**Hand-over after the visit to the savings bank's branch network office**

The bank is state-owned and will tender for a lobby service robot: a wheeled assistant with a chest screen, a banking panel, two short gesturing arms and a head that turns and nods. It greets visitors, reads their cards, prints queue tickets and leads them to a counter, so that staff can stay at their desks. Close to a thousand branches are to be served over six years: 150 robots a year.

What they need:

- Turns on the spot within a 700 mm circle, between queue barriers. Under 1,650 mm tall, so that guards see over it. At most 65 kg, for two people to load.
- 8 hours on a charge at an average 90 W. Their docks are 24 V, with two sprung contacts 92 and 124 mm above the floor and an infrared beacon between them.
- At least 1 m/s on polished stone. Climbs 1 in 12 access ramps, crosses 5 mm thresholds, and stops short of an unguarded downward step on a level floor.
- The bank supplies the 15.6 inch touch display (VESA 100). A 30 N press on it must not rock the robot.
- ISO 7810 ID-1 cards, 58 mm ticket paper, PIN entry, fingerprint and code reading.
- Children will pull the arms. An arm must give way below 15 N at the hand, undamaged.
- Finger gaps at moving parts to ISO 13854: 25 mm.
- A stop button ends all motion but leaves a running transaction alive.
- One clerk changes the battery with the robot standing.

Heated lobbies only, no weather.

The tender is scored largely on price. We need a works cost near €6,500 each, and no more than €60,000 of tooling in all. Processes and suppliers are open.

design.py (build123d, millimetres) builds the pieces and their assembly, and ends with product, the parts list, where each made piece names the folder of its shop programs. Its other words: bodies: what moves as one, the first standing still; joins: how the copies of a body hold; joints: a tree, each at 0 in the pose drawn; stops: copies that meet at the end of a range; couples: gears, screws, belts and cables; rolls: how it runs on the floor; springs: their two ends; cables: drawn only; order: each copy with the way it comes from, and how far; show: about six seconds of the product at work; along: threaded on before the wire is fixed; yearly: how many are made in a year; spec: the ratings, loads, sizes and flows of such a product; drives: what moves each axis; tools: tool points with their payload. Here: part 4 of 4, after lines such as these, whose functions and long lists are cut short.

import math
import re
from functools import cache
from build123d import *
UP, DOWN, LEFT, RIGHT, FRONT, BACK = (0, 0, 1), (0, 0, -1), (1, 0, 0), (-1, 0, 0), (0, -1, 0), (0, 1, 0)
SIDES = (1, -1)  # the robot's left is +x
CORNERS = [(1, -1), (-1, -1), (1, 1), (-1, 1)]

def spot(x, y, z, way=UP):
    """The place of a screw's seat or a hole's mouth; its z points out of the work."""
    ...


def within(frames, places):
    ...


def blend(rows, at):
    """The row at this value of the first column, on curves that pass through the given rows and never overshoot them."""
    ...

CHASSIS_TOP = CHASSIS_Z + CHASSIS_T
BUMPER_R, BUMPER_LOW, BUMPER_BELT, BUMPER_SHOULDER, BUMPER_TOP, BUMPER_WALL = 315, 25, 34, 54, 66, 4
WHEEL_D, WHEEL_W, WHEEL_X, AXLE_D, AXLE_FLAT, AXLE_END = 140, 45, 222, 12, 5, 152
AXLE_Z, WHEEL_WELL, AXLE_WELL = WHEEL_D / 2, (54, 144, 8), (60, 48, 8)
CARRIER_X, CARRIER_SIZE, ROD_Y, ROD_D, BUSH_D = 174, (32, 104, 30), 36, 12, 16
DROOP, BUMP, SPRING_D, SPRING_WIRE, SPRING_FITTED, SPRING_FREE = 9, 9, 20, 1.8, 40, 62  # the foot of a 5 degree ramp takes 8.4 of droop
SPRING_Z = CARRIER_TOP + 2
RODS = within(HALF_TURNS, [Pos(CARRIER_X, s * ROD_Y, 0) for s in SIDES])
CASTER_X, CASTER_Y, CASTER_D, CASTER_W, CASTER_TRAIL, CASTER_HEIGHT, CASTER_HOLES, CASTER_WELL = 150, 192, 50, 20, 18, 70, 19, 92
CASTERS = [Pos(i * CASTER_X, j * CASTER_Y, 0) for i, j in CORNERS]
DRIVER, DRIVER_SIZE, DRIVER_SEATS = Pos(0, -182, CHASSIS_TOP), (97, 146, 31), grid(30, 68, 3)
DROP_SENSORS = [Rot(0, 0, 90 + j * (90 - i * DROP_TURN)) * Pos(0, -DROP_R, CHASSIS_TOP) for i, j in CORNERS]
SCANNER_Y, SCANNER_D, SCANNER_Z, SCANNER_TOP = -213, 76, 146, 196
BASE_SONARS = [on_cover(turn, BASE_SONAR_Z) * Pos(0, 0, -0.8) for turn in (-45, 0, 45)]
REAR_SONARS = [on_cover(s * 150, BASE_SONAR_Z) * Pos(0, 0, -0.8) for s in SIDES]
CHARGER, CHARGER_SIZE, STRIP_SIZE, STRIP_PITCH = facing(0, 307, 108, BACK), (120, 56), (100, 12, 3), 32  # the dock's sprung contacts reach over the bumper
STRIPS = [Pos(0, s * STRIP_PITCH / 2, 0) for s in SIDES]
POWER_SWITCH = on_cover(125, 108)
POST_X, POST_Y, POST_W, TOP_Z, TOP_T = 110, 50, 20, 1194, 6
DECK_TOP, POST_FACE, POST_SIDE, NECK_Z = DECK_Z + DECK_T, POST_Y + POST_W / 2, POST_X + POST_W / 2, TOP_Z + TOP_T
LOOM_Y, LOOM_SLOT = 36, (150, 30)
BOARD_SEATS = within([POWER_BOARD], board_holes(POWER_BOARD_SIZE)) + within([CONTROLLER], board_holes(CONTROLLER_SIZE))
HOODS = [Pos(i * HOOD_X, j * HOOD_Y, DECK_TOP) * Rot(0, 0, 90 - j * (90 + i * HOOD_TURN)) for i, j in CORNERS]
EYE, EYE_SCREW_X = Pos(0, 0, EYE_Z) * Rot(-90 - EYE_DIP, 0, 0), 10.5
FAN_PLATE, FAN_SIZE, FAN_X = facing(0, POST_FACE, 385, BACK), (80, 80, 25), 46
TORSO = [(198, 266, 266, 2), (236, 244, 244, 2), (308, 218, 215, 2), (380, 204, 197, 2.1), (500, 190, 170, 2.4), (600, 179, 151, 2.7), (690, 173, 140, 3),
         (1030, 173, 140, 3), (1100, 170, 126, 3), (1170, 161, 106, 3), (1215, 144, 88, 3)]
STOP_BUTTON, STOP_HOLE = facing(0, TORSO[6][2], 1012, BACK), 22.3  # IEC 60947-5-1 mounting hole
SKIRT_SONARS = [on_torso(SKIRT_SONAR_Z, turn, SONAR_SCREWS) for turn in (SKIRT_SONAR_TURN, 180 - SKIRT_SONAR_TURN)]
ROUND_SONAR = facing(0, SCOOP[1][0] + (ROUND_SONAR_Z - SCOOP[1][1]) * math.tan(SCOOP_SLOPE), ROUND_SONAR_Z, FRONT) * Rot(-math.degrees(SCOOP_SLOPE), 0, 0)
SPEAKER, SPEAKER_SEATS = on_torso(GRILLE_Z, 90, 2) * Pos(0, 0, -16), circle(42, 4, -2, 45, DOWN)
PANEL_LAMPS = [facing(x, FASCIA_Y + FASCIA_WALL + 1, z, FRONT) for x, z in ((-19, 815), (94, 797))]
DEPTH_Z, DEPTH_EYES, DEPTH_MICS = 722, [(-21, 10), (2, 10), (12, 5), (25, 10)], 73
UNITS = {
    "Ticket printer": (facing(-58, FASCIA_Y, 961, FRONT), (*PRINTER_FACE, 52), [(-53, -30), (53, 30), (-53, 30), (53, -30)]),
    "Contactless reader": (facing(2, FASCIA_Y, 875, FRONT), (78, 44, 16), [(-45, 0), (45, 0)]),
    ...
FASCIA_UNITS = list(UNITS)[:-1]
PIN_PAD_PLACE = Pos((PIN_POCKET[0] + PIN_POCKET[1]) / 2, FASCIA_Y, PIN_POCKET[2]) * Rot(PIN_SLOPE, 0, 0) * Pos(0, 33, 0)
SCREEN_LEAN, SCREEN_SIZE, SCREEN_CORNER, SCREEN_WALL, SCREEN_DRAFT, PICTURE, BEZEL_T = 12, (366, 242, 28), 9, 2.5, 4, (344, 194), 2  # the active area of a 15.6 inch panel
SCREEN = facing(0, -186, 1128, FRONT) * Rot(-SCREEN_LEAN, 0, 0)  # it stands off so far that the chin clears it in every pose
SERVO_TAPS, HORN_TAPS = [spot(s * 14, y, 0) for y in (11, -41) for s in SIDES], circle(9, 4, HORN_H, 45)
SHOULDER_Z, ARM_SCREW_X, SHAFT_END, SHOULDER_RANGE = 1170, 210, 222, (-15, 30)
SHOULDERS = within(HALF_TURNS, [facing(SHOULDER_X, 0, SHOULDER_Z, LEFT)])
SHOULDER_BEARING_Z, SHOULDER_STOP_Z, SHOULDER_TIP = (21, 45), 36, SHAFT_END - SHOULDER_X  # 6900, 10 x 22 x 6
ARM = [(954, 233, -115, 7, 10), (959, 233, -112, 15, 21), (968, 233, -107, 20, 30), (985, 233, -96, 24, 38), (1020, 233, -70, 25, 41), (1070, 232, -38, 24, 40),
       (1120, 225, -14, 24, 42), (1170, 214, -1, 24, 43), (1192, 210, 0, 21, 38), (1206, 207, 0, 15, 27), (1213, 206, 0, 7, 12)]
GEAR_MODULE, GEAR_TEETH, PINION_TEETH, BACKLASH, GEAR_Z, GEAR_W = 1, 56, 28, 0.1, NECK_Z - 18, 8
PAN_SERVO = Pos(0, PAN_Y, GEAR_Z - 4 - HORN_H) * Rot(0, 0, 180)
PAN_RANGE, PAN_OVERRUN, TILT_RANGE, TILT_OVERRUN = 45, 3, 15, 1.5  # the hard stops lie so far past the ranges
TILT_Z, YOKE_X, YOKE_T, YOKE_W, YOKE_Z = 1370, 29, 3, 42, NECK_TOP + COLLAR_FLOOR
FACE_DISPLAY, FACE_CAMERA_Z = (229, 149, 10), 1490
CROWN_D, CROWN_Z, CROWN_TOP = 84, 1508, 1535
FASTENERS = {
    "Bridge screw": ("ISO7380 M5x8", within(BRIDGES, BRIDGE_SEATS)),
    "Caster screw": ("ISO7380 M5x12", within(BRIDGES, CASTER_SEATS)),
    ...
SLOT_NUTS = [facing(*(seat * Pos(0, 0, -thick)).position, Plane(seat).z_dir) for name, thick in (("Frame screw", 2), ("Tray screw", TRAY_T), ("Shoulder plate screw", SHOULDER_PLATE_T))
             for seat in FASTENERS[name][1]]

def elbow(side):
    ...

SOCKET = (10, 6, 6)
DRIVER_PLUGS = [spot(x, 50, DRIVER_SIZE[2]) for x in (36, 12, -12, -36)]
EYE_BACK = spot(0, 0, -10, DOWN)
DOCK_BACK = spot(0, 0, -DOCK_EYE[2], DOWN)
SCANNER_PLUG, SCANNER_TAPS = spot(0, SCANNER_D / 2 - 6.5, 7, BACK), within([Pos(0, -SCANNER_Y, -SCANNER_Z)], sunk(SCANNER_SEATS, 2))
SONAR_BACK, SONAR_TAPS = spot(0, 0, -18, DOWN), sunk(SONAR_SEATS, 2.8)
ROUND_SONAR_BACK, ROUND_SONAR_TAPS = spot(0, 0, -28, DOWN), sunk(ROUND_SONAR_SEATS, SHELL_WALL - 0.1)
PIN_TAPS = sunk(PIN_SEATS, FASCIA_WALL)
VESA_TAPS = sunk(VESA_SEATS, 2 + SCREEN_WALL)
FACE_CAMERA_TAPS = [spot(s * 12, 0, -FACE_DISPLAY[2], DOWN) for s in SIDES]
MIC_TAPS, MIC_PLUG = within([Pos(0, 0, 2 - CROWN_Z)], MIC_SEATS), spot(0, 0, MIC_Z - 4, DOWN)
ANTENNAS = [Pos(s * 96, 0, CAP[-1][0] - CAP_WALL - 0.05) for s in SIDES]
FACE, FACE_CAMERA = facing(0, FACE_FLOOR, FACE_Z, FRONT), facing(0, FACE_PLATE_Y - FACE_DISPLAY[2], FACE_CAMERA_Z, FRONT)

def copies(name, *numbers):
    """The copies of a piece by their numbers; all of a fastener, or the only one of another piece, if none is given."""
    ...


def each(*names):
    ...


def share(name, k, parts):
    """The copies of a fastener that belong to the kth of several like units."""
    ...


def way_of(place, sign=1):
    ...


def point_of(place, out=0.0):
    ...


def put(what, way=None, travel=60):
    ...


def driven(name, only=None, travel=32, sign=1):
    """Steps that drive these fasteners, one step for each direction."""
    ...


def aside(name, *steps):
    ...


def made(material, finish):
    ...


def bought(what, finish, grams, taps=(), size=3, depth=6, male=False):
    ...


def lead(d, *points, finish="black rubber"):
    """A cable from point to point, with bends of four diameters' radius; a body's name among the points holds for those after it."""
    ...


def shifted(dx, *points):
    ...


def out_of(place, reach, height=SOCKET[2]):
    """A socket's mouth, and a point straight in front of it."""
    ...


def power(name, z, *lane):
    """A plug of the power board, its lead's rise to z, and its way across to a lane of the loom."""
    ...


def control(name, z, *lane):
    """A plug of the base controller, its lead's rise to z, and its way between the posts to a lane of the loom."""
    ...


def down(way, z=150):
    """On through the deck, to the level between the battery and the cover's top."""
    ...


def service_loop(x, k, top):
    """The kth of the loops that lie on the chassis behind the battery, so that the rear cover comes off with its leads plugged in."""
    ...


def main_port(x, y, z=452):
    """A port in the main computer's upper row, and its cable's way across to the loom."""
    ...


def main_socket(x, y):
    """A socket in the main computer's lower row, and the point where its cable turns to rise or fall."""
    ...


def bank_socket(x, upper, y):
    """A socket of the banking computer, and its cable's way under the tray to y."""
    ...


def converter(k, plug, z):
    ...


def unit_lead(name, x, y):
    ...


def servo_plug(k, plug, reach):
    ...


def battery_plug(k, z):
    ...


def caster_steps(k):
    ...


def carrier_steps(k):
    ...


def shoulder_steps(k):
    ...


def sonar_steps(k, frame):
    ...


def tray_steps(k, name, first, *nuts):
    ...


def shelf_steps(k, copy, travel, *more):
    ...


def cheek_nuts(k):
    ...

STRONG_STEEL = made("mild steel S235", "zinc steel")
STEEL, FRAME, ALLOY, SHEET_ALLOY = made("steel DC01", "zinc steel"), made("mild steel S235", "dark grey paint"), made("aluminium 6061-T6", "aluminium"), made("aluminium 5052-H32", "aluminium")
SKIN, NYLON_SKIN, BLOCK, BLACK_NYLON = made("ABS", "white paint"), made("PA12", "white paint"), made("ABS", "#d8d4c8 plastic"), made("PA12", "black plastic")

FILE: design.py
MADE = {
    "Chassis plate": FRAME, "Caster bridge": STEEL, "Guide rod": made("stainless steel 303", "stainless steel"), "Wheel carrier": ALLOY, "Axle cap": STRONG_STEEL,
    "Guide bush": made("phosphor bronze", "bronze"), "Wheel spring": made("spring steel", "steel"), "Spring sleeve": ALLOY,
    "Battery tray": STEEL, "Battery pillar": ALLOY, "Battery pad": made("foam", "black foam"), "Battery lid": STEEL, "Bumper band": STRONG_STEEL,
    "Power board": made("FR4", "green plastic"), "Base controller": made("FR4", "green plastic"), "Scanner bracket": STEEL, "Spacer post": ALLOY,
    "Bumper ring": made("rubber EPDM", "#50565c rubber"), "Front base cover": SKIN, "Rear base cover": SKIN, "Cover block": BLOCK, "Cover bracket": ALLOY, "Charging block": BLACK_NYLON,
    "Sensor hood": BLACK_NYLON, "Seam tab": BLOCK, "Inner spacer": ALLOY, "Clutch hub": made("alloy steel 42CrMo4", "blackened steel"), "Microphone gasket": made("foam", "black foam"), "Scanner seal": made("foam", "black foam"),
    "Charging strip": made("brass C260", "nickel"), "Deck": SHEET_ALLOY, "Frame post": made("aluminium 6063-T6", "aluminium"), "Skirt shelf": STRONG_STEEL, "Body shelf": STRONG_STEEL,
    "Computer tray": STEEL, "Fan plate": STEEL, "Top plate": SHEET_ALLOY, "Screen bracket": STEEL, "Front shell": SKIN, "Rear shell": SKIN, "Rear hatch": SKIN,
    "Front skirt block": BLOCK, "Rear skirt block": BLOCK, "Front body block": BLOCK, "Rear body block": BLOCK, "Hatch leg": BLOCK, "Light guide": made("acrylic", "#ff9fae plastic"),
    "Speaker ring": BLACK_NYLON, "Shoulder cover": NYLON_SKIN, "Panel frame": BLACK_NYLON, "Fascia": SKIN, "Screen housing": SKIN, "Screen bezel": made("acrylic", "#0b0b10 plastic"),
    "Shoulder plate": STEEL, "Shoulder shaft": made("alloy steel 42CrMo4", "blackened steel"), "Shoulder housing": ALLOY,
    "Left upper arm": NYLON_SKIN, "Right upper arm": NYLON_SKIN, "Left forearm": NYLON_SKIN, "Right forearm": NYLON_SKIN,
    "Neck housing": ALLOY, "Neck spacer": ALLOY, "Neck shaft": ALLOY, "Pan gear": made("brass C360", "brass"), "Pan pinion": made("stainless steel 303", "stainless steel"), "Pan bracket": STEEL,
    "Neck collar": made("aluminium 6061-T6", "#2c3f66 paint"), "Drive leg": STRONG_STEEL, "Bearing leg": STRONG_STEEL, "Tilt housing": ALLOY, "Tilt pin": made("stainless steel 303", "stainless steel"),
    "Drive cheek": SHEET_ALLOY, "Bearing cheek": SHEET_ALLOY, "Face plate": SHEET_ALLOY, "Front head shell": SKIN, "Rear head shell": SKIN,
    "Visor": made("acrylic", "#0a0e16 plastic"), "Crown": made("resin", "#c81e78 plastic"), "Display pad": made("foam", "black foam"),
}
HUB_MOTOR = "hub servo motor 5.5 inch 24 V 150 W, 5 N m rated, with Hall sensors, 1024-line encoder and spring-applied brake 3 N m, 24 V 0.3 A"
SERVO = "bus servo 24 V 12 W, 350:1 metal gears, 6 N m stall, 2 N m rated, 12-bit absolute encoder"
CASTER, DARK = "swivel plate caster 50 x 20 polyurethane, 40 kg", "#15161a plastic"
BOUGHT = {
    "Caster plate": bought(CASTER, "zinc steel", 80), "Caster fork": bought(CASTER, "zinc steel", 90), "Caster wheel": bought(CASTER, "grey rubber", 55),
    "Hub motor axle": bought(HUB_MOTOR, "steel", 1700), "Hub motor wheel": bought(HUB_MOTOR, "black rubber", 1500),
    "Battery": bought("lithium-ion battery pack 24 V 35 Ah, 40 A, with protection board, thermistor and CAN gauge", "#1f6fd0 plastic", 5400),
    "Wheel driver": bought("two-channel hub servo driver 24 V 2 x 15 A, CAN", "black paint", 430),
    "Drop sensor": bought("infrared floor-drop sensor 5 V", DARK, 8),
    "Floor sensor": bought("time-of-flight range sensor 5 V, 1.3 m, 100 Hz, switched output", DARK, 5), "Dock receiver": bought("infrared docking receiver 5 V, two eyes", DARK, 4),
    "Thumb screw": bought("knurled thumb screw DIN 464 M5 x 10", "zinc steel", 15, [Pos()], 5, 10, True),
    "Laser scanner": bought("laser scanner 360 degrees 5 V 2.5 W, USB", DARK, 200, SCANNER_TAPS),
    "Bumper switch": bought("safety edge switch strip 13 x 12, 1.9 m", "black rubber", 250),
    "Sonar": bought("ultrasonic range sensor 40 kHz 5 V, two transducers", DARK, 20, SONAR_TAPS, depth=7),
    "Round sonar": bought("ultrasonic range sensor 40 kHz 5 V, one closed transducer", DARK, 35, ROUND_SONAR_TAPS, depth=7),
    "Power switch": bought("latching push switch 16 mm 24 V 3 A", "stainless steel", 18, [Pos()], 16, 16, True),
    "Power switch nut": bought("panel nut M16 x 1", "nickel", 4, [Pos()], 16, 4),
    "Stop button": bought("emergency stop button 22 mm, two normally closed contacts 24 V 3 A", "#d01818 plastic", 50, [Pos()], 22, 18, True),
    "Stop button nut": bought("panel nut M22 x 1.5", DARK, 3, [Pos()], 22, 4),
    "Slot nut": bought("T-slot nut M5 for slot 6, with spring ball", "zinc steel", 2, [Pos(0, 0, -0.6)], 5, 4.6),
    "Grommet": bought("oval cable grommet 150 x 30", "black rubber", 10), "Head grommet": bought("cable grommet 18 x 14", "black rubber", 1),
    "Main computer": bought("mini-ITX computer board 170 x 170 with heat sink and class-D audio amplifier, 12 V 25 W", "#1d5c3a plastic", 750),
    "Banking computer": bought("3.5 inch computer board 146 x 102 with heat sink, 12 V 10 W", "#1d5c3a plastic", 380),
    "Converter": bought("DC-DC converter 24 V to 12 V, limited to 10 A, potted", "aluminium", 220),
    "Fan": bought("fan 80 x 25, 12 V 1.2 W", DARK, 80), "Speaker": bought("loudspeaker 3 inch 4 ohm 10 W", DARK, 320),
    "Light strip": bought("LED strip 24 V 2 W, 450 long", "white plastic", 14), "Antenna": bought("adhesive Wi-Fi antenna 44 x 14", DARK, 3),
    "Ticket printer": bought("thermal panel printer 58 mm with cutter, 12 V 25 W peak", "#0c1412 plastic", 420),
    "Contactless reader": bought("identity and contactless card reader 13.56 MHz 5 V, USB", DARK, 90),
    "Code scanner": bought("two-lens code scanner 5 V, USB", DARK, 60), "Card reader": bought("insertion chip card reader 5 V, USB", DARK, 110),
    "Fingerprint reader": bought("fingerprint reader 5 V, USB", "#45453e plastic", 35), "Panel camera": bought("camera module 5 V, USB", DARK, 15),
    "Depth camera": bought("structured-light depth camera 5 V 2.4 W, USB", DARK, 190),
    "PIN pad": bought("encrypting PIN pad, 16 keys, 5 V, USB", "#8d8f86 paint", 160, PIN_TAPS, depth=4.5), "Panel lamp": {"bought": "LED 3", "finish": "#3a3a34 plastic"},
    "Chest display": bought("open-frame touch display 15.6 inch 12 V 9 W, VESA 100", "#12336e plastic", 1700, VESA_TAPS, 4, 8),
    "Face display": bought("LCD 10.1 inch with controller, 12 V 4 W", "#14243a plastic", 330),
    "Face camera": bought("camera module 5 V, USB, wide angle", DARK, 12, FACE_CAMERA_TAPS),
    "Microphone array": bought("six-microphone array with light ring 5 V, USB", "#1d5c3a plastic", 25, MIC_TAPS),
    "Servo case": bought(SERVO, "black paint", 175, SERVO_TAPS, depth=7), "Servo horn": bought(SERVO, "aluminium", 15, HORN_TAPS, 2.5, 4.9),
    "Cover sleeve": {**bought("spacer sleeve 7 x 4.3 x 4", "brass", 1), "material": "brass"}, "Stop pin": bought("hardened dowel pin ISO 8734, 6 m6 x 16", "steel", 3.5),
    "Circlip": {**bought("retaining clip DIN 471 25 x 1.2", "blackened steel", 2), "material": "spring steel", "flexible": True},
    "Shoulder clip": {**bought("retaining clip DIN 472 22 x 1", "blackened steel", 1), "material": "spring steel", "flexible": True},
    "Tolerance ring": {**bought("tolerance ring 8 x 9.5 x 10, slipping at 3 N m", "stainless steel", 0.5), "material": "stainless spring steel 301"},
    **{f"{name} bearing {ring}": {"bought": f"BEARING {size}"} for name, size in (("Neck", 6805), ("Shoulder", 6900), ("Tilt", 688)) for ring in ("inner", "outer")},
    **{name: {"bought": standard, **({"finish": "blackened steel"} if name == "Panel screw" else {"finish": "zinc steel"} if "sonar" in name else {})} for name, (standard, _) in FASTENERS.items()},
}
WHEELS, ARMS, FOUR = ((1, "left", 1), (2, "right", -1)), ((1, "Left", 1), (2, "Right", -1)), (1, 2, 3, 4)
CLINCHED = {"Converter nut": ["Skirt shelf-1"], "Fan nut": ["Fan plate-1"], "Shelf nut": ["Skirt shelf-1", "Body shelf-1", "Body shelf-2"], "Hatch nut": ["Computer tray-2"],
            "Face plate nut": ["Face plate-1"], "Cheek nut": ["Drive cheek-1", "Bearing cheek-1"]}
FRONT_BLOCKS = copies("Front skirt block", 2, 1) + copies("Front body block", 2, 1, 4, 3)  # in the order of their screws
POLES = ((2.5, "red rubber"), (-2.5, "black rubber"))  # plus and minus as wires of 4 square millimetres, side by side
LOOM_FRONT, LOOM_BACK = LOOM_Y - 6, LOOM_Y + 8  # two rows of cables rise through the grommets

product = {
    "name": "Bank lobby service robot",
    "yearly": 150,  # about a thousand branches in six years
    "pieces": {**{name: {"folder": name.lower().replace(" ", "_"), **how} for name, how in MADE.items()}, **BOUGHT},

    "bodies": {
        "base": each("Chassis plate"),
        **{f"{side} carrier": [f"Wheel carrier-{k}", f"Hub motor axle-{k}", f"Axle cap-{k}", *copies("Guide bush", 2 * k - 1, 2 * k), *share("Axle screw", k, 2)] for k, side, _ in WHEELS},
        **{f"{side} wheel": copies("Hub motor wheel", k) for k, side, _ in WHEELS},
        **{f"caster {part} {k}": copies(f"Caster {part}", k) for k in FOUR for part in ("fork", "wheel")},
        **{f"{side.lower()} arm": [*each(f"{side} upper arm", f"{side} forearm"), f"Shoulder shaft-{k}", f"Servo horn-{k}", *copies("Shoulder bearing inner", 2 * k - 1, 2 * k), f"Arm screw-{k}",
                                   f"Tolerance ring-{k}", f"Clutch hub-{k}", f"Shoulder stop screw-{k}", *share("Shoulder horn screw", k, 2)] for k, side, _ in ARMS},
        "pinion": ["Servo horn-3", *each("Pan pinion", "Pinion screw")],
        "neck": ["Servo case-4", *copies("Neck bearing inner", 1, 2), *each("Neck shaft", "Inner spacer", "Pan gear", "Gear set screw", "Circlip", "Stop pin", "Neck collar", "Drive leg", "Bearing leg",
                                                                           "Yoke screw", "Tilt servo screw", "Tilt pin", "Tilt pin screw", "Tilt pin nut", "Tilt stop screw", "Tilt stop nut", "Tilt bearing inner")],
        "head": ["Servo horn-4", *each("Drive cheek", "Bearing cheek", "Tilt horn screw", "Tilt housing", "Tilt housing screw", "Tilt bearing outer", "Face plate", "Face plate nut", "Cheek screw", "Cheek nut",
                                       "Front head shell", "Rear head shell", "Head screw", "Face screw", "Visor", "Face display", "Face camera", "Face camera screw",
                                       "Head grommet", "Microphone array", "Microphone gasket", "Microphone screw", "Crown", "Crown screw"), *copies("Display pad", 1, 2)],
    },
    "joins": [
        # Of the joins named press, inserts are melted in, standoffs and nuts are clinched, and grommets are pushed into their slots
        # Bearing seats are drawn and programmed at their nominal size; the lathe's offsets hold them to k6 and K7
        *[[f"Guide bush-{k}", f"Wheel carrier-{(k + 1) // 2}", "press"] for k in FOUR],
        *[[copy, sheet, "press"] for copy, sheet in zip(copies("Standoff"), ["Deck-1"] * len(BOARD_SEATS) + ["Computer tray-1"] * 4 + ["Computer tray-2"] * 4)],
        *[[copy, sheet, "press"] for name, sheets in CLINCHED.items() for k, sheet in enumerate(sheets, 1) for copy in share(name, k, len(sheets))],
        *[[f"Cover block-{k}", "Front base cover-1", "glue"] for k in FOUR],
        *[[f"Cover insert-{k}", f"Cover block-{k}", "press"] for k in FOUR],
        *[[copy, "Charging block-1", "press"] for copy in copies("Strip insert")],
        *[[copy, "Panel frame-1", "press"] for copy in copies("Panel insert")],
        *[[copy, block, "press"] for copy, block in zip(copies("Shell insert"), FRONT_BLOCKS)],
        *[[copy, f"{half} shell-1", "glue"] for half in ("Front", "Rear") for copy in copies(f"{half} skirt block", 1, 2) + copies(f"{half} body block", *FOUR)],
        *[[copy, "Rear hatch-1", "glue"] for copy in copies("Hatch leg", *FOUR)],
        *[[f"Grommet-{k}", sheet, "press"] for k, sheet in zip(FOUR, ("Deck-1", "Skirt shelf-1", "Body shelf-1", "Body shelf-2"))],
        *[[f"{piece}-{k}", to, "glue"] for k in (1, 2) for piece, to in (("Light guide", "Front shell-1"), ("Light strip", f"Light guide-{k}"), ("Antenna", "Shoulder cover-1"), ("Panel lamp", "Fascia-1"),
                                                                         ("Battery pad", f"Battery lid-{k}"), ("Seam tab", "Front shell-1"), ("Display pad", "Face plate-1"))],
        *[[f"{a}-1", f"{b}-1", "glue"] for a, b in (("Bumper band", "Bumper ring"), ("Bumper switch", "Bumper ring"), ("Charging block", "Rear base cover"), ("Speaker ring", "Front shell"),
                                                    ("Panel frame", "Front shell"), ("Screen bezel", "Chest display"), ("Visor", "Front head shell"),
                                                    ("Dock receiver", "Charging block"), ("Scanner seal", "Front base cover"), ("Microphone gasket", "Microphone array"), ("Left forearm", "Left upper arm"), ("Right forearm", "Right upper arm"))],
        *[[f"Neck bearing {ring}-{k}", seat, "press"] for k in (1, 2) for ring, seat in (("inner", "Neck shaft-1"), ("outer", "Neck housing-1"))],
        *[[f"Shoulder bearing {ring}-{k}", f"Shoulder {seat}-{(k + 1) // 2}", how] for k in FOUR for ring, seat, how in (("inner", "shaft", "press"), ("outer", "housing", "glue"))],
        *[[f"{a}-{k}", f"{b}-{k}", how] for k in (1, 2)
          for a, b, how in (("Tolerance ring", "Shoulder shaft", "press"), ("Clutch hub", "Tolerance ring", "press"), ("Shoulder clip", "Shoulder housing", "snap"))],
        ["Tilt bearing inner-1", "Tilt pin-1", "press"], ["Tilt bearing outer-1", "Tilt housing-1", "press"],
        ["Stop pin-1", "Pan gear-1", "press"], ["Head grommet-1", "Face plate-1", "press"], ["Circlip-1", "Neck shaft-1", "snap"],
    ],
    "joints": [
        *[{"name": f"{side} suspension", "type": "slide", "on": "base", "moves": f"{side} carrier", "at": [s * CARRIER_X, ROD_Y, AXLE_Z], "axis": UP, "range": [-DROOP, BUMP]}
          for _, side, s in WHEELS],
        *[{"name": f"{side} wheel", "type": "hinge", "on": f"{side} carrier", "moves": f"{side} wheel", "at": [s * WHEEL_X, 0, AXLE_Z], "axis": LEFT} for _, side, s in WHEELS],
        *[{"name": f"caster swivel {k}", "type": "hinge", "on": "base", "moves": f"caster fork {k}", "at": point_of(place, CASTER_HEIGHT - 11), "axis": UP} for k, place in zip(FOUR, CASTERS)],
        *[{"name": f"caster wheel {k}", "type": "hinge", "on": f"caster fork {k}", "moves": f"caster wheel {k}", "at": point_of(place * Pos(0, CASTER_TRAIL), CASTER_D / 2), "axis": LEFT}
          for k, place in zip(FOUR, CASTERS)],
        *[{"name": f"{side} shoulder", "type": "hinge", "on": "base", "moves": f"{side} arm", "at": point_of(SHOULDERS[k - 1], SHOULDER_STOP_Z), "axis": RIGHT, "range": list(SHOULDER_RANGE)} for k, side, _ in WHEELS],
        {"name": "head pan", "type": "hinge", "on": "base", "moves": "neck", "at": [0, 0, NECK_Z + 20], "axis": UP, "range": [-PAN_RANGE, PAN_RANGE]},
        {"name": "pan servo", "type": "hinge", "on": "base", "moves": "pinion", "at": point_of(PAN_SERVO, -5), "axis": UP},
        {"name": "head tilt", "type": "hinge", "on": "neck", "moves": "head", "at": [0, 0, TILT_Z], "axis": LEFT, "range": [-TILT_RANGE, TILT_RANGE]},
    ],
    "stops": [{"joint": f"{side} suspension", "at": end, "between": pair} for k, side, _ in WHEELS
              for end, pair in ((-DROOP, [f"Wheel carrier-{k}", f"Guide rod-{2 * k}"]), (BUMP, [f"Guide bush-{2 * k}", f"Spring sleeve-{2 * k}"]))],
    "couples": [{"follows": "pan servo", "drive": "head pan", "ratio": -GEAR_TEETH / PINION_TEETH, "between": ["Pan pinion-1", "Pan gear-1"]}],
    "springs": [{"copy": f"Wheel spring-{k}", "from": [f"{'left' if k <= 2 else 'right'} carrier", point_of(rod, SPRING_Z)], "to": ["base", point_of(rod, SPRING_Z + SPRING_FITTED)]} for k, rod in zip(FOUR, RODS)],
    "rolls": {"along": FRONT, "wheels": [*[[f"{side} wheel", f"Hub motor wheel-{k}"] for k, side, _ in WHEELS], *[[f"caster wheel {k}", f"Caster wheel-{k}"] for k in FOUR]]},
    "drives": [
        *[{"joint": f"{side} wheel", "by": [f"Hub motor axle-{k}", f"Hub motor wheel-{k}"], "rated": 5, "peak": 12, "speed": 980, "brake": True} for k, side, _ in WHEELS],  # 1.2 m/s
        *[{"joint": f"{side} shoulder", "by": [f"Servo case-{k}", f"Servo horn-{k}"], "rated": 2, "peak": 6, "speed": 45} for k, side, _ in WHEELS],
        {"joint": "head pan", "by": ["Servo case-3", "Servo horn-3"], "rated": 3.6, "peak": 10, "speed": 60},
        {"joint": "head tilt", "by": ["Servo case-4", "Servo horn-4"], "rated": 2, "peak": 6, "speed": 40},
    ],
    "tools": [{"on": f"{side} forearm-1", "at": [s * ARM[0][1], ARM[0][2], ARM[0][0]], "payload_kg": 0} for _, side, s in ARMS],  # the arms only gesture
    # Rails
    #   24 V battery, 35 Ah, 33 A peak; charged at 5 A from the two strips through a fuse and diodes; its minus is tied to the chassis at one plated mounting hole of the power board
    #   24 V drives, 27 A peak, 30 A fuse, behind two 30 A DC relays in series: wheel driver (2 x 12 A peak) and servo bus (3 A). Each relay's coil runs through its own
    #     contact of the stop button and its own enable; the base controller precharges the rail, and reads the voltage behind each relay to find a welded contact
    #   24 V main, 6 A, 10 A fuse, behind the relay that the power switch closes: both converters (6.3 A fuses), and the base controller with brakes and light strips (2 A fuse)
    #   12 V, converter 1, limited to 10 A: main computer, and through it both displays, the fans and, by its amplifier, the speaker
    #   12 V, converter 2, limited to 10 A: banking computer and ticket printer; the converters' output leads are of 1.5 square millimetres, which bear that limit
    #   5 V 1 A on the base controller: sonars, drop and floor sensors and dock receiver; 5 V from the computers' USB sockets: scanner, cameras, microphones, readers and PIN pad
    # Drives and inputs
    #   hub motors: phases, Hall sensors and encoder in one cable each from the wheel driver, which the base controller commands by CAN; it ramps them at 1 m/s2
    #   brakes: applied by springs, and lifted by one lead each from the base controller, whose feed runs through the stop button; they slow the robot at 1.8 m/s2,
    #     and a 15 V suppressor in series with their flywheel diode makes them close quickly
    #   servos: driver and encoder inside, chained on one RS-485 and supply cable: power board, right shoulder, left shoulder, pan, and through the neck to tilt;
    #     each is limited to its rated torque, which is 8 N at a hand and about 20 N at the head's rim; an arm whose clutch has slipped finds its zero again on its stop
    #   bumper, drop and floor sensors and sonars: one lead each to the base controller, which drops relays and brakes on contact, a drop or lost communication;
    #     the bumper is the last resort, and scanner, sonars and depth camera slow the robot to 0.2 m/s before it comes near anything
    #   docking: rear sonars, dock receiver and the battery's CAN gauge go to the base controller, which also reads the strips' voltage
    #   lights: the base controller switches each panel lamp through 150 ohms, and both light strips behind a 0.5 A fuse
    "cables": [
        *[lead(4.5, *shifted(dx, *down(power("battery", 290, 34, LOOM_BACK), 147), *battery_plug(0, 147)), finish=colour) for dx, colour in POLES],
        *[lead(4.5, *shifted(dx, *down(power("wheels", 296, 12, LOOM_FRONT)), (12, -132, 150), point_of(DRIVER * DRIVER_PLUGS[1], SOCKET[2])), finish=colour) for dx, colour in POLES],
        *[lead(7, *out_of(DRIVER * DRIVER_PLUGS[plug], 30), (s * 104, -132, 104), (s * 104, -60, 104), f"{side} carrier", (s * 104, -2, AXLE_Z), (s * AXLE_END, -2, AXLE_Z))
          for (_, side, s), plug in zip(WHEELS, (0, 3))],
        *[lead(3, *down(control(f"{side} brake", z, s * 69, LOOM_Y)), (s * 108, 55, 150), (s * 108, 55, 100), f"{side} carrier", (s * 118, 3.5, AXLE_Z), (s * AXLE_END, 3.5, AXLE_Z))
          for (_, side, s), z in zip(WHEELS, (256, 260))],
        *[lead(3, *shifted(dx, *down(power("charger", 270, 22, LOOM_BACK))), *service_loop(22 + dx, k, strip.position.Z), (0, 265, strip.position.Z), point_of(strip), finish=colour)
          for (dx, colour), strip, k in zip(POLES, within([CHARGER], STRIPS), (3, 4))],
        lead(3, *down(power("switch", 262, 46, LOOM_BACK)), *service_loop(46, 0, 135), (150, 130, 135), *out_of(POWER_SWITCH * Rot(180, 0, 0), 40, 30)[::-1]),
        lead(4, *power("controller", 278), *control("power", 278)[::-1]),
        lead(3, *down(control("wheels", 244, -12, LOOM_FRONT)), (-12, -132, 150), point_of(DRIVER * DRIVER_PLUGS[2], SOCKET[2]), finish="blue rubber"),
        lead(3, *down(control("battery", 248, -34, LOOM_BACK)), *battery_plug(1, 150), finish="blue rubber"),
        lead(2, *down(control("dock", 236, -12, LOOM_BACK)), *service_loop(-12, 5, CHARGER.position.Z), *out_of(CHARGER * DOCK_BACK, 30)[::-1]),
        lead(2, *down(control("bumper", 236, -24, LOOM_FRONT)), (-24, -118, 150), (-24, -118, 100), (-24, -262, 100), (0, -271, 55), (0, -271, 30), (0, -303, 30), (0, -303, CHASSIS_TOP + 2)),
        lead(3, *down(control("front sonar", 252, 4, LOOM_FRONT)), (4, -118, 150), (0, -118, 92), *out_of(BASE_SONARS[1] * SONAR_BACK, 30)[::-1]),
        *[lead(3, *down(control(f"{side} sonar", z, s * 52, LOOM_FRONT)), (s * 62, -122, 150), (s * 62, -122, 116), *out_of(frame * SONAR_BACK, 40)[::-1])
          for (_, side, s), frame, z in zip(WHEELS, BASE_SONARS[::-2], (240, 232))],
        *[lead(3, *down(control(f"{side} rear sonar", z, s * 55, LOOM_BACK)), *service_loop(s * 62, k, 115), (s * 105, 190, 115), *out_of(frame * SONAR_BACK, 30)[::-1])
          for (k, side, s), frame, z in zip(WHEELS, REAR_SONARS, (244, 252))],
        *[lead(2, *down(control(f"drop {k}", 226 + 2 * k, i * 62, LOOM_Y + 7 * j)), (i * 140, j * 50, 150), *out_of(sensor * Pos(0, 0, 12), 50)[::-1])
          for k, (i, j), sensor in zip(FOUR, CORNERS, DROP_SENSORS)],
        *[lead(2, *control(f"floor {k}", 240), *way, *out_of(hood * EYE * EYE_BACK, 14)[::-1]) for k, hood, way in zip(FOUR, HOODS, (
            [(140, -110, 240)], [(140, -100, 240), (-70, -110, 240)], [(140, 110, 240)], [(POST_X, 0, 240), (-90, 0, 240), (-90, 100, 240)]))],
        lead(3, *down(main_socket(0, LOOM_FRONT), SCANNER_Z + 7), point_of(Pos(0, SCANNER_Y, SCANNER_Z) * SCANNER_PLUG, SOCKET[2])),
        lead(3, *control("computer", 263, 30, 5), main_socket(30, 5)[0]),
        *[lead(3, *control(f"{side} skirt sonar", z), (140, -80, z), (s * 90, -80, z), (s * 90, -80, 510), *out_of(frame * SONAR_BACK, 16)[::-1])
          for (_, side, s), frame, z in zip(WHEELS, SKIRT_SONARS, (256, 250))],
        lead(3, *control("round sonar", 245), (140, -92, 245), (0, -92, 245), *out_of(ROUND_SONAR * ROUND_SONAR_BACK, 30)[::-1]),
        *[lead(2, *control(f"{side} strip", z), (s * 165, -12, z), (s * 165, 0, 410), (s * (blend(TORSO, 410)[0] - 8.1), 0, 410)) for (_, side, s), z in zip(WHEELS, (258, 268))],
        *[lead(2, (s * FAN_X, 75, 425), (s * FAN_X, 75, 440), (s * 53, 10, 440), *main_socket(s * 60, 10)[::-1]) for s in SIDES],
        *[lead(4, *power(f"converter {k}", 284, x, LOOM_Y), (x, LOOM_Y, 585), *converter(k - 1, 0, 585)[::-1], finish="red rubber") for k, x in ((1, -28), (2, -62))],
        lead(5, *converter(0, 1, 560), (45, LOOM_BACK, 560), *main_port(45, LOOM_BACK)[::-1], finish="red rubber"),
        lead(5, *converter(1, 2, 600), (-30, LOOM_BACK, 660), *bank_socket(-30, True, LOOM_BACK)[::-1], finish="red rubber"),
        lead(5, *converter(1, 1, 600), (-52, LOOM_BACK, 660), (-52, LOOM_BACK, 930), (-70, -20, 961), (-70, -72, 961), finish="red rubber"),
        lead(4, *main_port(30, LOOM_FRONT), *bank_socket(30, True, LOOM_FRONT)[::-1], finish="blue rubber"),
        lead(3, *main_port(0, LOOM_FRONT), (0, LOOM_FRONT, 575), *out_of(SPEAKER * spot(0, 0, -34, DOWN), 30)[::-1]),
        lead(3, *main_port(15, LOOM_FRONT), (15, LOOM_FRONT, 685), (0, -73, 685), (0, -73, DEPTH_Z), point_of(UNITS["Depth camera"][0], -44)),
        lead(6, *main_port(-45, LOOM_FRONT), (-45, LOOM_FRONT, 1070), *out_of(SCREEN * spot(0, 0, SCREEN_WALL - SCREEN_SIZE[2], DOWN), 80)[::-1]),
        *[lead(1.5, *main_port(s * 60, LOOM_FRONT), (s * 60, LOOM_FRONT, 1050), (s * 60, 70, 1100), (s * 60, 70, 1214), *out_of(place * Rot(180, 0, 0), 18, 1)[::-1]) for s, place in zip(SIDES, ANTENNAS)],
        lead(4, *power("stop", 272, 4, LOOM_BACK), (4, LOOM_BACK, 1050), (0, 80, 1050), *out_of(STOP_BUTTON * Rot(180, 0, 0), 20, 42)[::-1], finish="yellow rubber"),
        *[unit_lead(name, x, y) for name, x, y in (("Ticket printer", -45, -10), ("Code scanner", -30, -30), ("Panel camera", -15, -35), ("Card reader", 0, -10),
                                                   ("Contactless reader", 45, 10), ("Fingerprint reader", 30, -25))],
        lead(3, *bank_socket(15, False, 0), (60, 0, 850), *out_of(PIN_PAD_PLACE * Rot(180, 0, 0), 30)[::-1]),
        *[lead(1.5, *control(f"lamp {k}", 264 + 2 * k, x, LOOM_FRONT), (x, LOOM_FRONT, 770), (u, -45, 770), (u, -106, z), *out_of(lamp * Rot(180, 0, 0), 8, 4)[::-1])
          for k, lamp, x, u, z in zip((1, 2), PANEL_LAMPS, (22, 38), (-30, 70), (795, 785))],
        lead(4, *power("servos", 302, -18, LOOM_BACK), (-18, LOOM_BACK, 1070), *servo_plug(1, 0, 22)[::-1]),
        lead(4, *servo_plug(1, 1, 20), (-25, -30, 1105), (25, -30, 1105), *servo_plug(0, 0, 20)[::-1]),
        lead(4, *servo_plug(0, 1, 20), (36, 50, 1090), *servo_plug(2, 0, 40)[::-1]),
        lead(3, *servo_plug(2, 1, 30), (4, 3, 1103), (4, 3, 1165), "neck", (4, 3, 1297), (-24, 8, 1313), *servo_plug(3, 0, 13)[::-1]),
        lead(5, *main_port(-15, LOOM_FRONT), (-15, LOOM_FRONT, 1040), (-3, -3, 1100), (-3, -3, 1165), "neck", (-3, -3, 1295), (-19, -8, 1325), (-19, -8, TILT_Z),
             "head", (-12, -45, TILT_Z + 10), *out_of(FACE * spot(0, 0, -FACE_DISPLAY[2], DOWN), 24)[::-1]),
        *[lead(2.5, *main_port(port, LOOM_FRONT), (min(port, 66), LOOM_FRONT, 1040), (x, v, 1100), (x, v, 1165), "neck", (x, v, 1295), (-20, u, 1325), (-16, u, TILT_Z), "head", (-10, u, 1435), *end[::-1])
          for port, x, v, u, end in ((-30, 4, -4, -1, out_of(FACE_CAMERA * spot(0, 0, -FACE_DISPLAY[2], DOWN), 25, 4)), (75, -3, 4, 3, out_of(Pos(0, 0, CROWN_Z) * MIC_PLUG, 36)))],
    ],
    "order": [  # the cables are plugged in as their pieces go in, and are not listed
        *put("Chassis plate"),
        *[step for k in FOUR for step in caster_steps(k)], *driven("Bridge screw"),
        *put(copies("Guide rod", *FOUR), UP), *carrier_steps(1), *carrier_steps(2), *driven("Rod washer"), *driven("Rod screw"),
        *put(copies("Wheel spring", *FOUR), UP, 80), *put(copies("Spring sleeve", *FOUR), UP), *driven("Rod nut"),
        *put("Wheel driver", UP), *driven("Driver screw"), *put(copies("Drop sensor", *FOUR), UP), *driven("Drop sensor screw"),
        *aside("scanner", put("Scanner bracket"), put("Laser scanner", UP), driven("Scanner screw")), *put("@scanner", UP), *driven("Scanner bracket screw"),
        *put("Battery tray", UP), *put(copies("Battery pillar", *FOUR), UP), *driven("Pillar screw"), *put("Battery", UP, 120),
        *[step for k in (1, 2) for step in aside(f"lid {k}", put(copies("Battery lid", k)), put(copies("Battery pad", k), DOWN)) + put(f"@lid {k}", UP)],
        *driven("Lid screw"), *put(copies("Thumb screw", 1, 2), UP), *put(copies("Spacer post", *FOUR), UP), *driven("Spacer screw"),
        *aside("bumper", put("Bumper ring"), put("Bumper switch", DOWN), put("Bumper band", UP), put(copies("Cover sleeve", *range(1, 9)), UP)), *put("@bumper", UP, 190),
        *[step for k, _, _ in WHEELS for step in put([f"Hub motor axle-{k}", f"Hub motor wheel-{k}"], DOWN, 120)], *put(copies("Axle cap", 1, 2), DOWN), *driven("Axle screw"),
        # Blocks and legs are screwed on first and their covers bonded to them in place, so that chassis and frame are the bonding jig
        *[step for k in FOUR for step in aside(f"block {k}", put(copies("Cover block", k)), driven("Cover insert", copies("Cover insert", k))) + put(f"@block {k}", UP)],
        *put(copies("Cover bracket", *FOUR), UP), *driven("Cover screw"),
        *aside("front cover", put("Front base cover"), put("Scanner seal", UP), *[sonar_steps(k, frame) for k, frame in enumerate(BASE_SONARS, 1)], driven("Base sonar screw")), *put("@front cover", UP, 160),
        *[step for k, hood in zip(FOUR, HOODS) for step in aside(f"hood {k}", put(copies("Sensor hood", k)), put(copies("Floor sensor", k), way_of(hood * EYE, -1)),
                                                                driven("Floor sensor screw", share("Floor sensor screw", k, 4)))],
        *aside("frame", put("Deck"), put(copies("Standoff")[:len(BOARD_SEATS)], DOWN, 20), put(copies("Grommet", 1), UP), *[put(f"@hood {k}", UP) for k in FOUR], driven("Hood screw"),
               put(each("Power board", "Base controller"), UP), driven("Board screw"), put(copies("Frame post", *FOUR), UP), driven("Post foot screw")), *put("@frame", UP), *driven("Deck screw"),
        *put(copies("Slot nut", *range(1, len(SLOT_NUTS) + 1)), UP, TOP_Z - DECK_TOP),
        *tray_steps(1, "Main computer", len(BOARD_SEATS) + 1), *put("@Main computer", FRONT, 80), *driven("Tray screw", share("Tray screw", 1, 2)),
        *shelf_steps(1, "Skirt shelf-1", 760, driven("Converter nut"), put(copies("Converter", 1, 2), UP), driven("Converter screw")),
        *shelf_steps(2, "Body shelf-1", 540), *shelf_steps(3, "Body shelf-2", 240),
        *aside("fans", put("Fan plate"), driven("Fan nut"), put(copies("Fan", 1, 2), BACK), driven("Fan screw")),
        *put("@fans", BACK), *put("Screen bracket", FRONT), *driven("Frame screw"),
        *shoulder_steps(1), *shoulder_steps(2), *driven("Shoulder plate screw"),
        *aside("neck bearings", put("Neck housing"), put(["Neck bearing inner-2", "Neck bearing outer-2"], DOWN), put("Neck spacer", DOWN), put("Inner spacer", DOWN),
               put(["Neck bearing inner-1", "Neck bearing outer-1"], DOWN)),
        *aside("pan gear", put("Pan gear"), put("Stop pin", UP)),
        *aside("pan drive", put("Pan bracket"), put(["Servo case-3", "Servo horn-3"], DOWN), driven("Pan servo screw"), put("Pan pinion", UP), driven("Pinion screw")),
        *aside("neck", put("Top plate"), put("@neck bearings", UP), driven("Neck screw"), put("Neck shaft", UP, 90), put("@pan gear", DOWN), driven("Gear set screw"), put("Circlip", DOWN),
               put("@pan drive", DOWN), driven("Pan bracket screw")),
        *put("@neck", UP, 90), *driven("Post top screw"),
        *[step for k, block in enumerate(FRONT_BLOCKS, 1) for step in aside(block.lower(), put([block]), driven("Shell insert", copies("Shell insert", k))) + put(f"@{block.lower()}", FRONT)],
        *driven("Front shell screw"),
        *aside("front shell", put("Front shell"), put("Panel frame", BACK, 150), driven("Panel insert"), put("Depth camera", BACK, 40), driven("Depth camera screw"),
               put(copies("Seam tab", 1, 2), BACK), put("Speaker ring", BACK), put("Speaker", way_of(SPEAKER, -1)), driven("Speaker screw"),
               *[sonar_steps(k, frame) for k, frame in enumerate(SKIRT_SONARS, 4)], put("Round sonar", way_of(ROUND_SONAR, -1)), driven("Skirt sonar screw")),
        *put("@front shell", FRONT, 300), *put(copies("Light guide", 1, 2), BACK), *put(copies("Light strip", 1, 2), BACK),
        *aside("banking panel", put("Fascia"), put(copies("Panel lamp", 1, 2), BACK), put("PIN pad", way_of(PIN_PAD_PLACE), 12), driven("PIN pad screw", travel=10),
               *[put(name, BACK, 100) for name in FASCIA_UNITS], driven("Unit screw")),
        *put("@banking panel", FRONT, 140), *driven("Panel screw"),
        *aside("screen", put("Screen housing"), put("Chest display", way_of(SCREEN)), put("Screen bezel", way_of(SCREEN))), *put("@screen", way_of(SCREEN)), *driven("VESA screw"),
        *tray_steps(2, "Banking computer", len(BOARD_SEATS) + 5, driven("Hatch nut")), *put("@Banking computer", BACK), *driven("Tray screw", share("Tray screw", 2, 2)),
        *put(copies("Rear skirt block", 1, 2) + copies("Rear body block", *FOUR), BACK), *driven("Rear shell screw"),
        *aside("rear shell", put("Rear shell"), put("Stop button", BACK), put("Stop button nut", FRONT)), *put("@rear shell", BACK, 300),
        *put(copies("Hatch leg", *FOUR), BACK, 100), *driven("Hatch screw", travel=90), *put("Rear hatch", BACK, 100),
        *aside("rear cover", put("Rear base cover"), put("Charging block", BACK), driven("Strip insert"), put(copies("Charging strip", 1, 2), BACK), driven("Strip screw"), put("Dock receiver", BACK),
               put("Power switch", way_of(POWER_SWITCH)), put("Power switch nut", way_of(POWER_SWITCH, -1), 40),
               *[sonar_steps(k, frame) for k, frame in enumerate(REAR_SONARS, 6)], driven("Rear sonar screw")), *put("@rear cover", BACK, 330), *driven("Rear cover screw"),
        *aside("shoulder cover", put("Shoulder cover"), put(copies("Antenna", 1, 2), DOWN)), *put("@shoulder cover", UP), *driven("Cover cap screw", travel=50),
        *[step for k, side, s in ARMS for step in aside(f"{side} arm", put(f"{side} upper arm"), put(f"{side} forearm", way_of(elbow(s), -1))) + put(f"@{side} arm", (s, 0, 0))],
        *driven("Arm screw", travel=60),
        *aside("bearing leg", put("Bearing leg"), driven("Tilt stop screw"), driven("Tilt stop nut")),
        *put("Neck collar", UP), *put("Drive leg", UP), *put("@bearing leg", UP), *driven("Yoke screw"),
        {"put": ["Servo case-4", "Servo horn-4"], "path": [[-6, 0, 0], [0, -70, 0]]}, *driven("Tilt servo screw", travel=10),
        *aside("drive cheek", put("Drive cheek"), cheek_nuts(1)), *put("@drive cheek", LEFT), *driven("Tilt horn screw"),
        # The bearing is pressed onto the pin by its inner ring, and then into the housing by its outer ring; the pin's head passes the housing's lip
        *aside("tilt pivot", put("Tilt pin"), put(each("Tilt bearing inner", "Tilt bearing outer"), LEFT)),
        *aside("bearing cheek", put("Tilt housing"), put("@tilt pivot", LEFT), put("Bearing cheek", LEFT), driven("Tilt housing screw"), cheek_nuts(2)),
        *put("@bearing cheek", RIGHT), *driven("Tilt pin screw"), *driven("Tilt pin nut", travel=8),
        *aside("face plate", put("Face plate"), driven("Face plate nut"), put(copies("Display pad", 1, 2), FRONT), put("Head grommet", UP), put("Face camera", FRONT), driven("Face camera screw"),
               put("Microphone array", UP), driven("Microphone screw"), put("Microphone gasket", UP), put("Crown", UP), driven("Crown screw")),
        *aside("face", put("Front head shell"), put("Visor", FRONT), put("Face display", BACK, 120), put("@face plate", BACK, 140), driven("Face screw")),
        *put("@face", FRONT, 180), *driven("Cheek screw", travel=220), *put("Rear head shell", BACK, 160), *driven("Head screw", travel=40),
    ],
    "show": [
        {"move": {"roll": 350, "head pan": 30}, "seconds": 1.6},
        {"move": {"head pan": 0, "head tilt": 14}, "seconds": 0.9},
        {"move": {"head tilt": -10, "left shoulder": 30, "right shoulder": 30}, "seconds": 0.9},
        {"light": True, "seconds": 0.5},
        {"move": {"head pan": -45, "head tilt": 0, "left shoulder": -12}, "seconds": 1.2},
        {"move": {"roll": 0, "head pan": 0, "left shoulder": 0, "right shoulder": 0}, "seconds": 1.5},
    ],
    "spec": {
        "size": [2 * BUMPER_R, 2 * BUMPER_R, CROWN_TOP], "grams": 55000,
        "volts": 24, "watts": 90, "run_hours": 8, "mates": [["Screen bracket-1", "VESA 100"]],
        "loads": [{"on": "Chest display-1", "newtons": 30, "way": way_of(SCREEN, -1)}],
    },
}
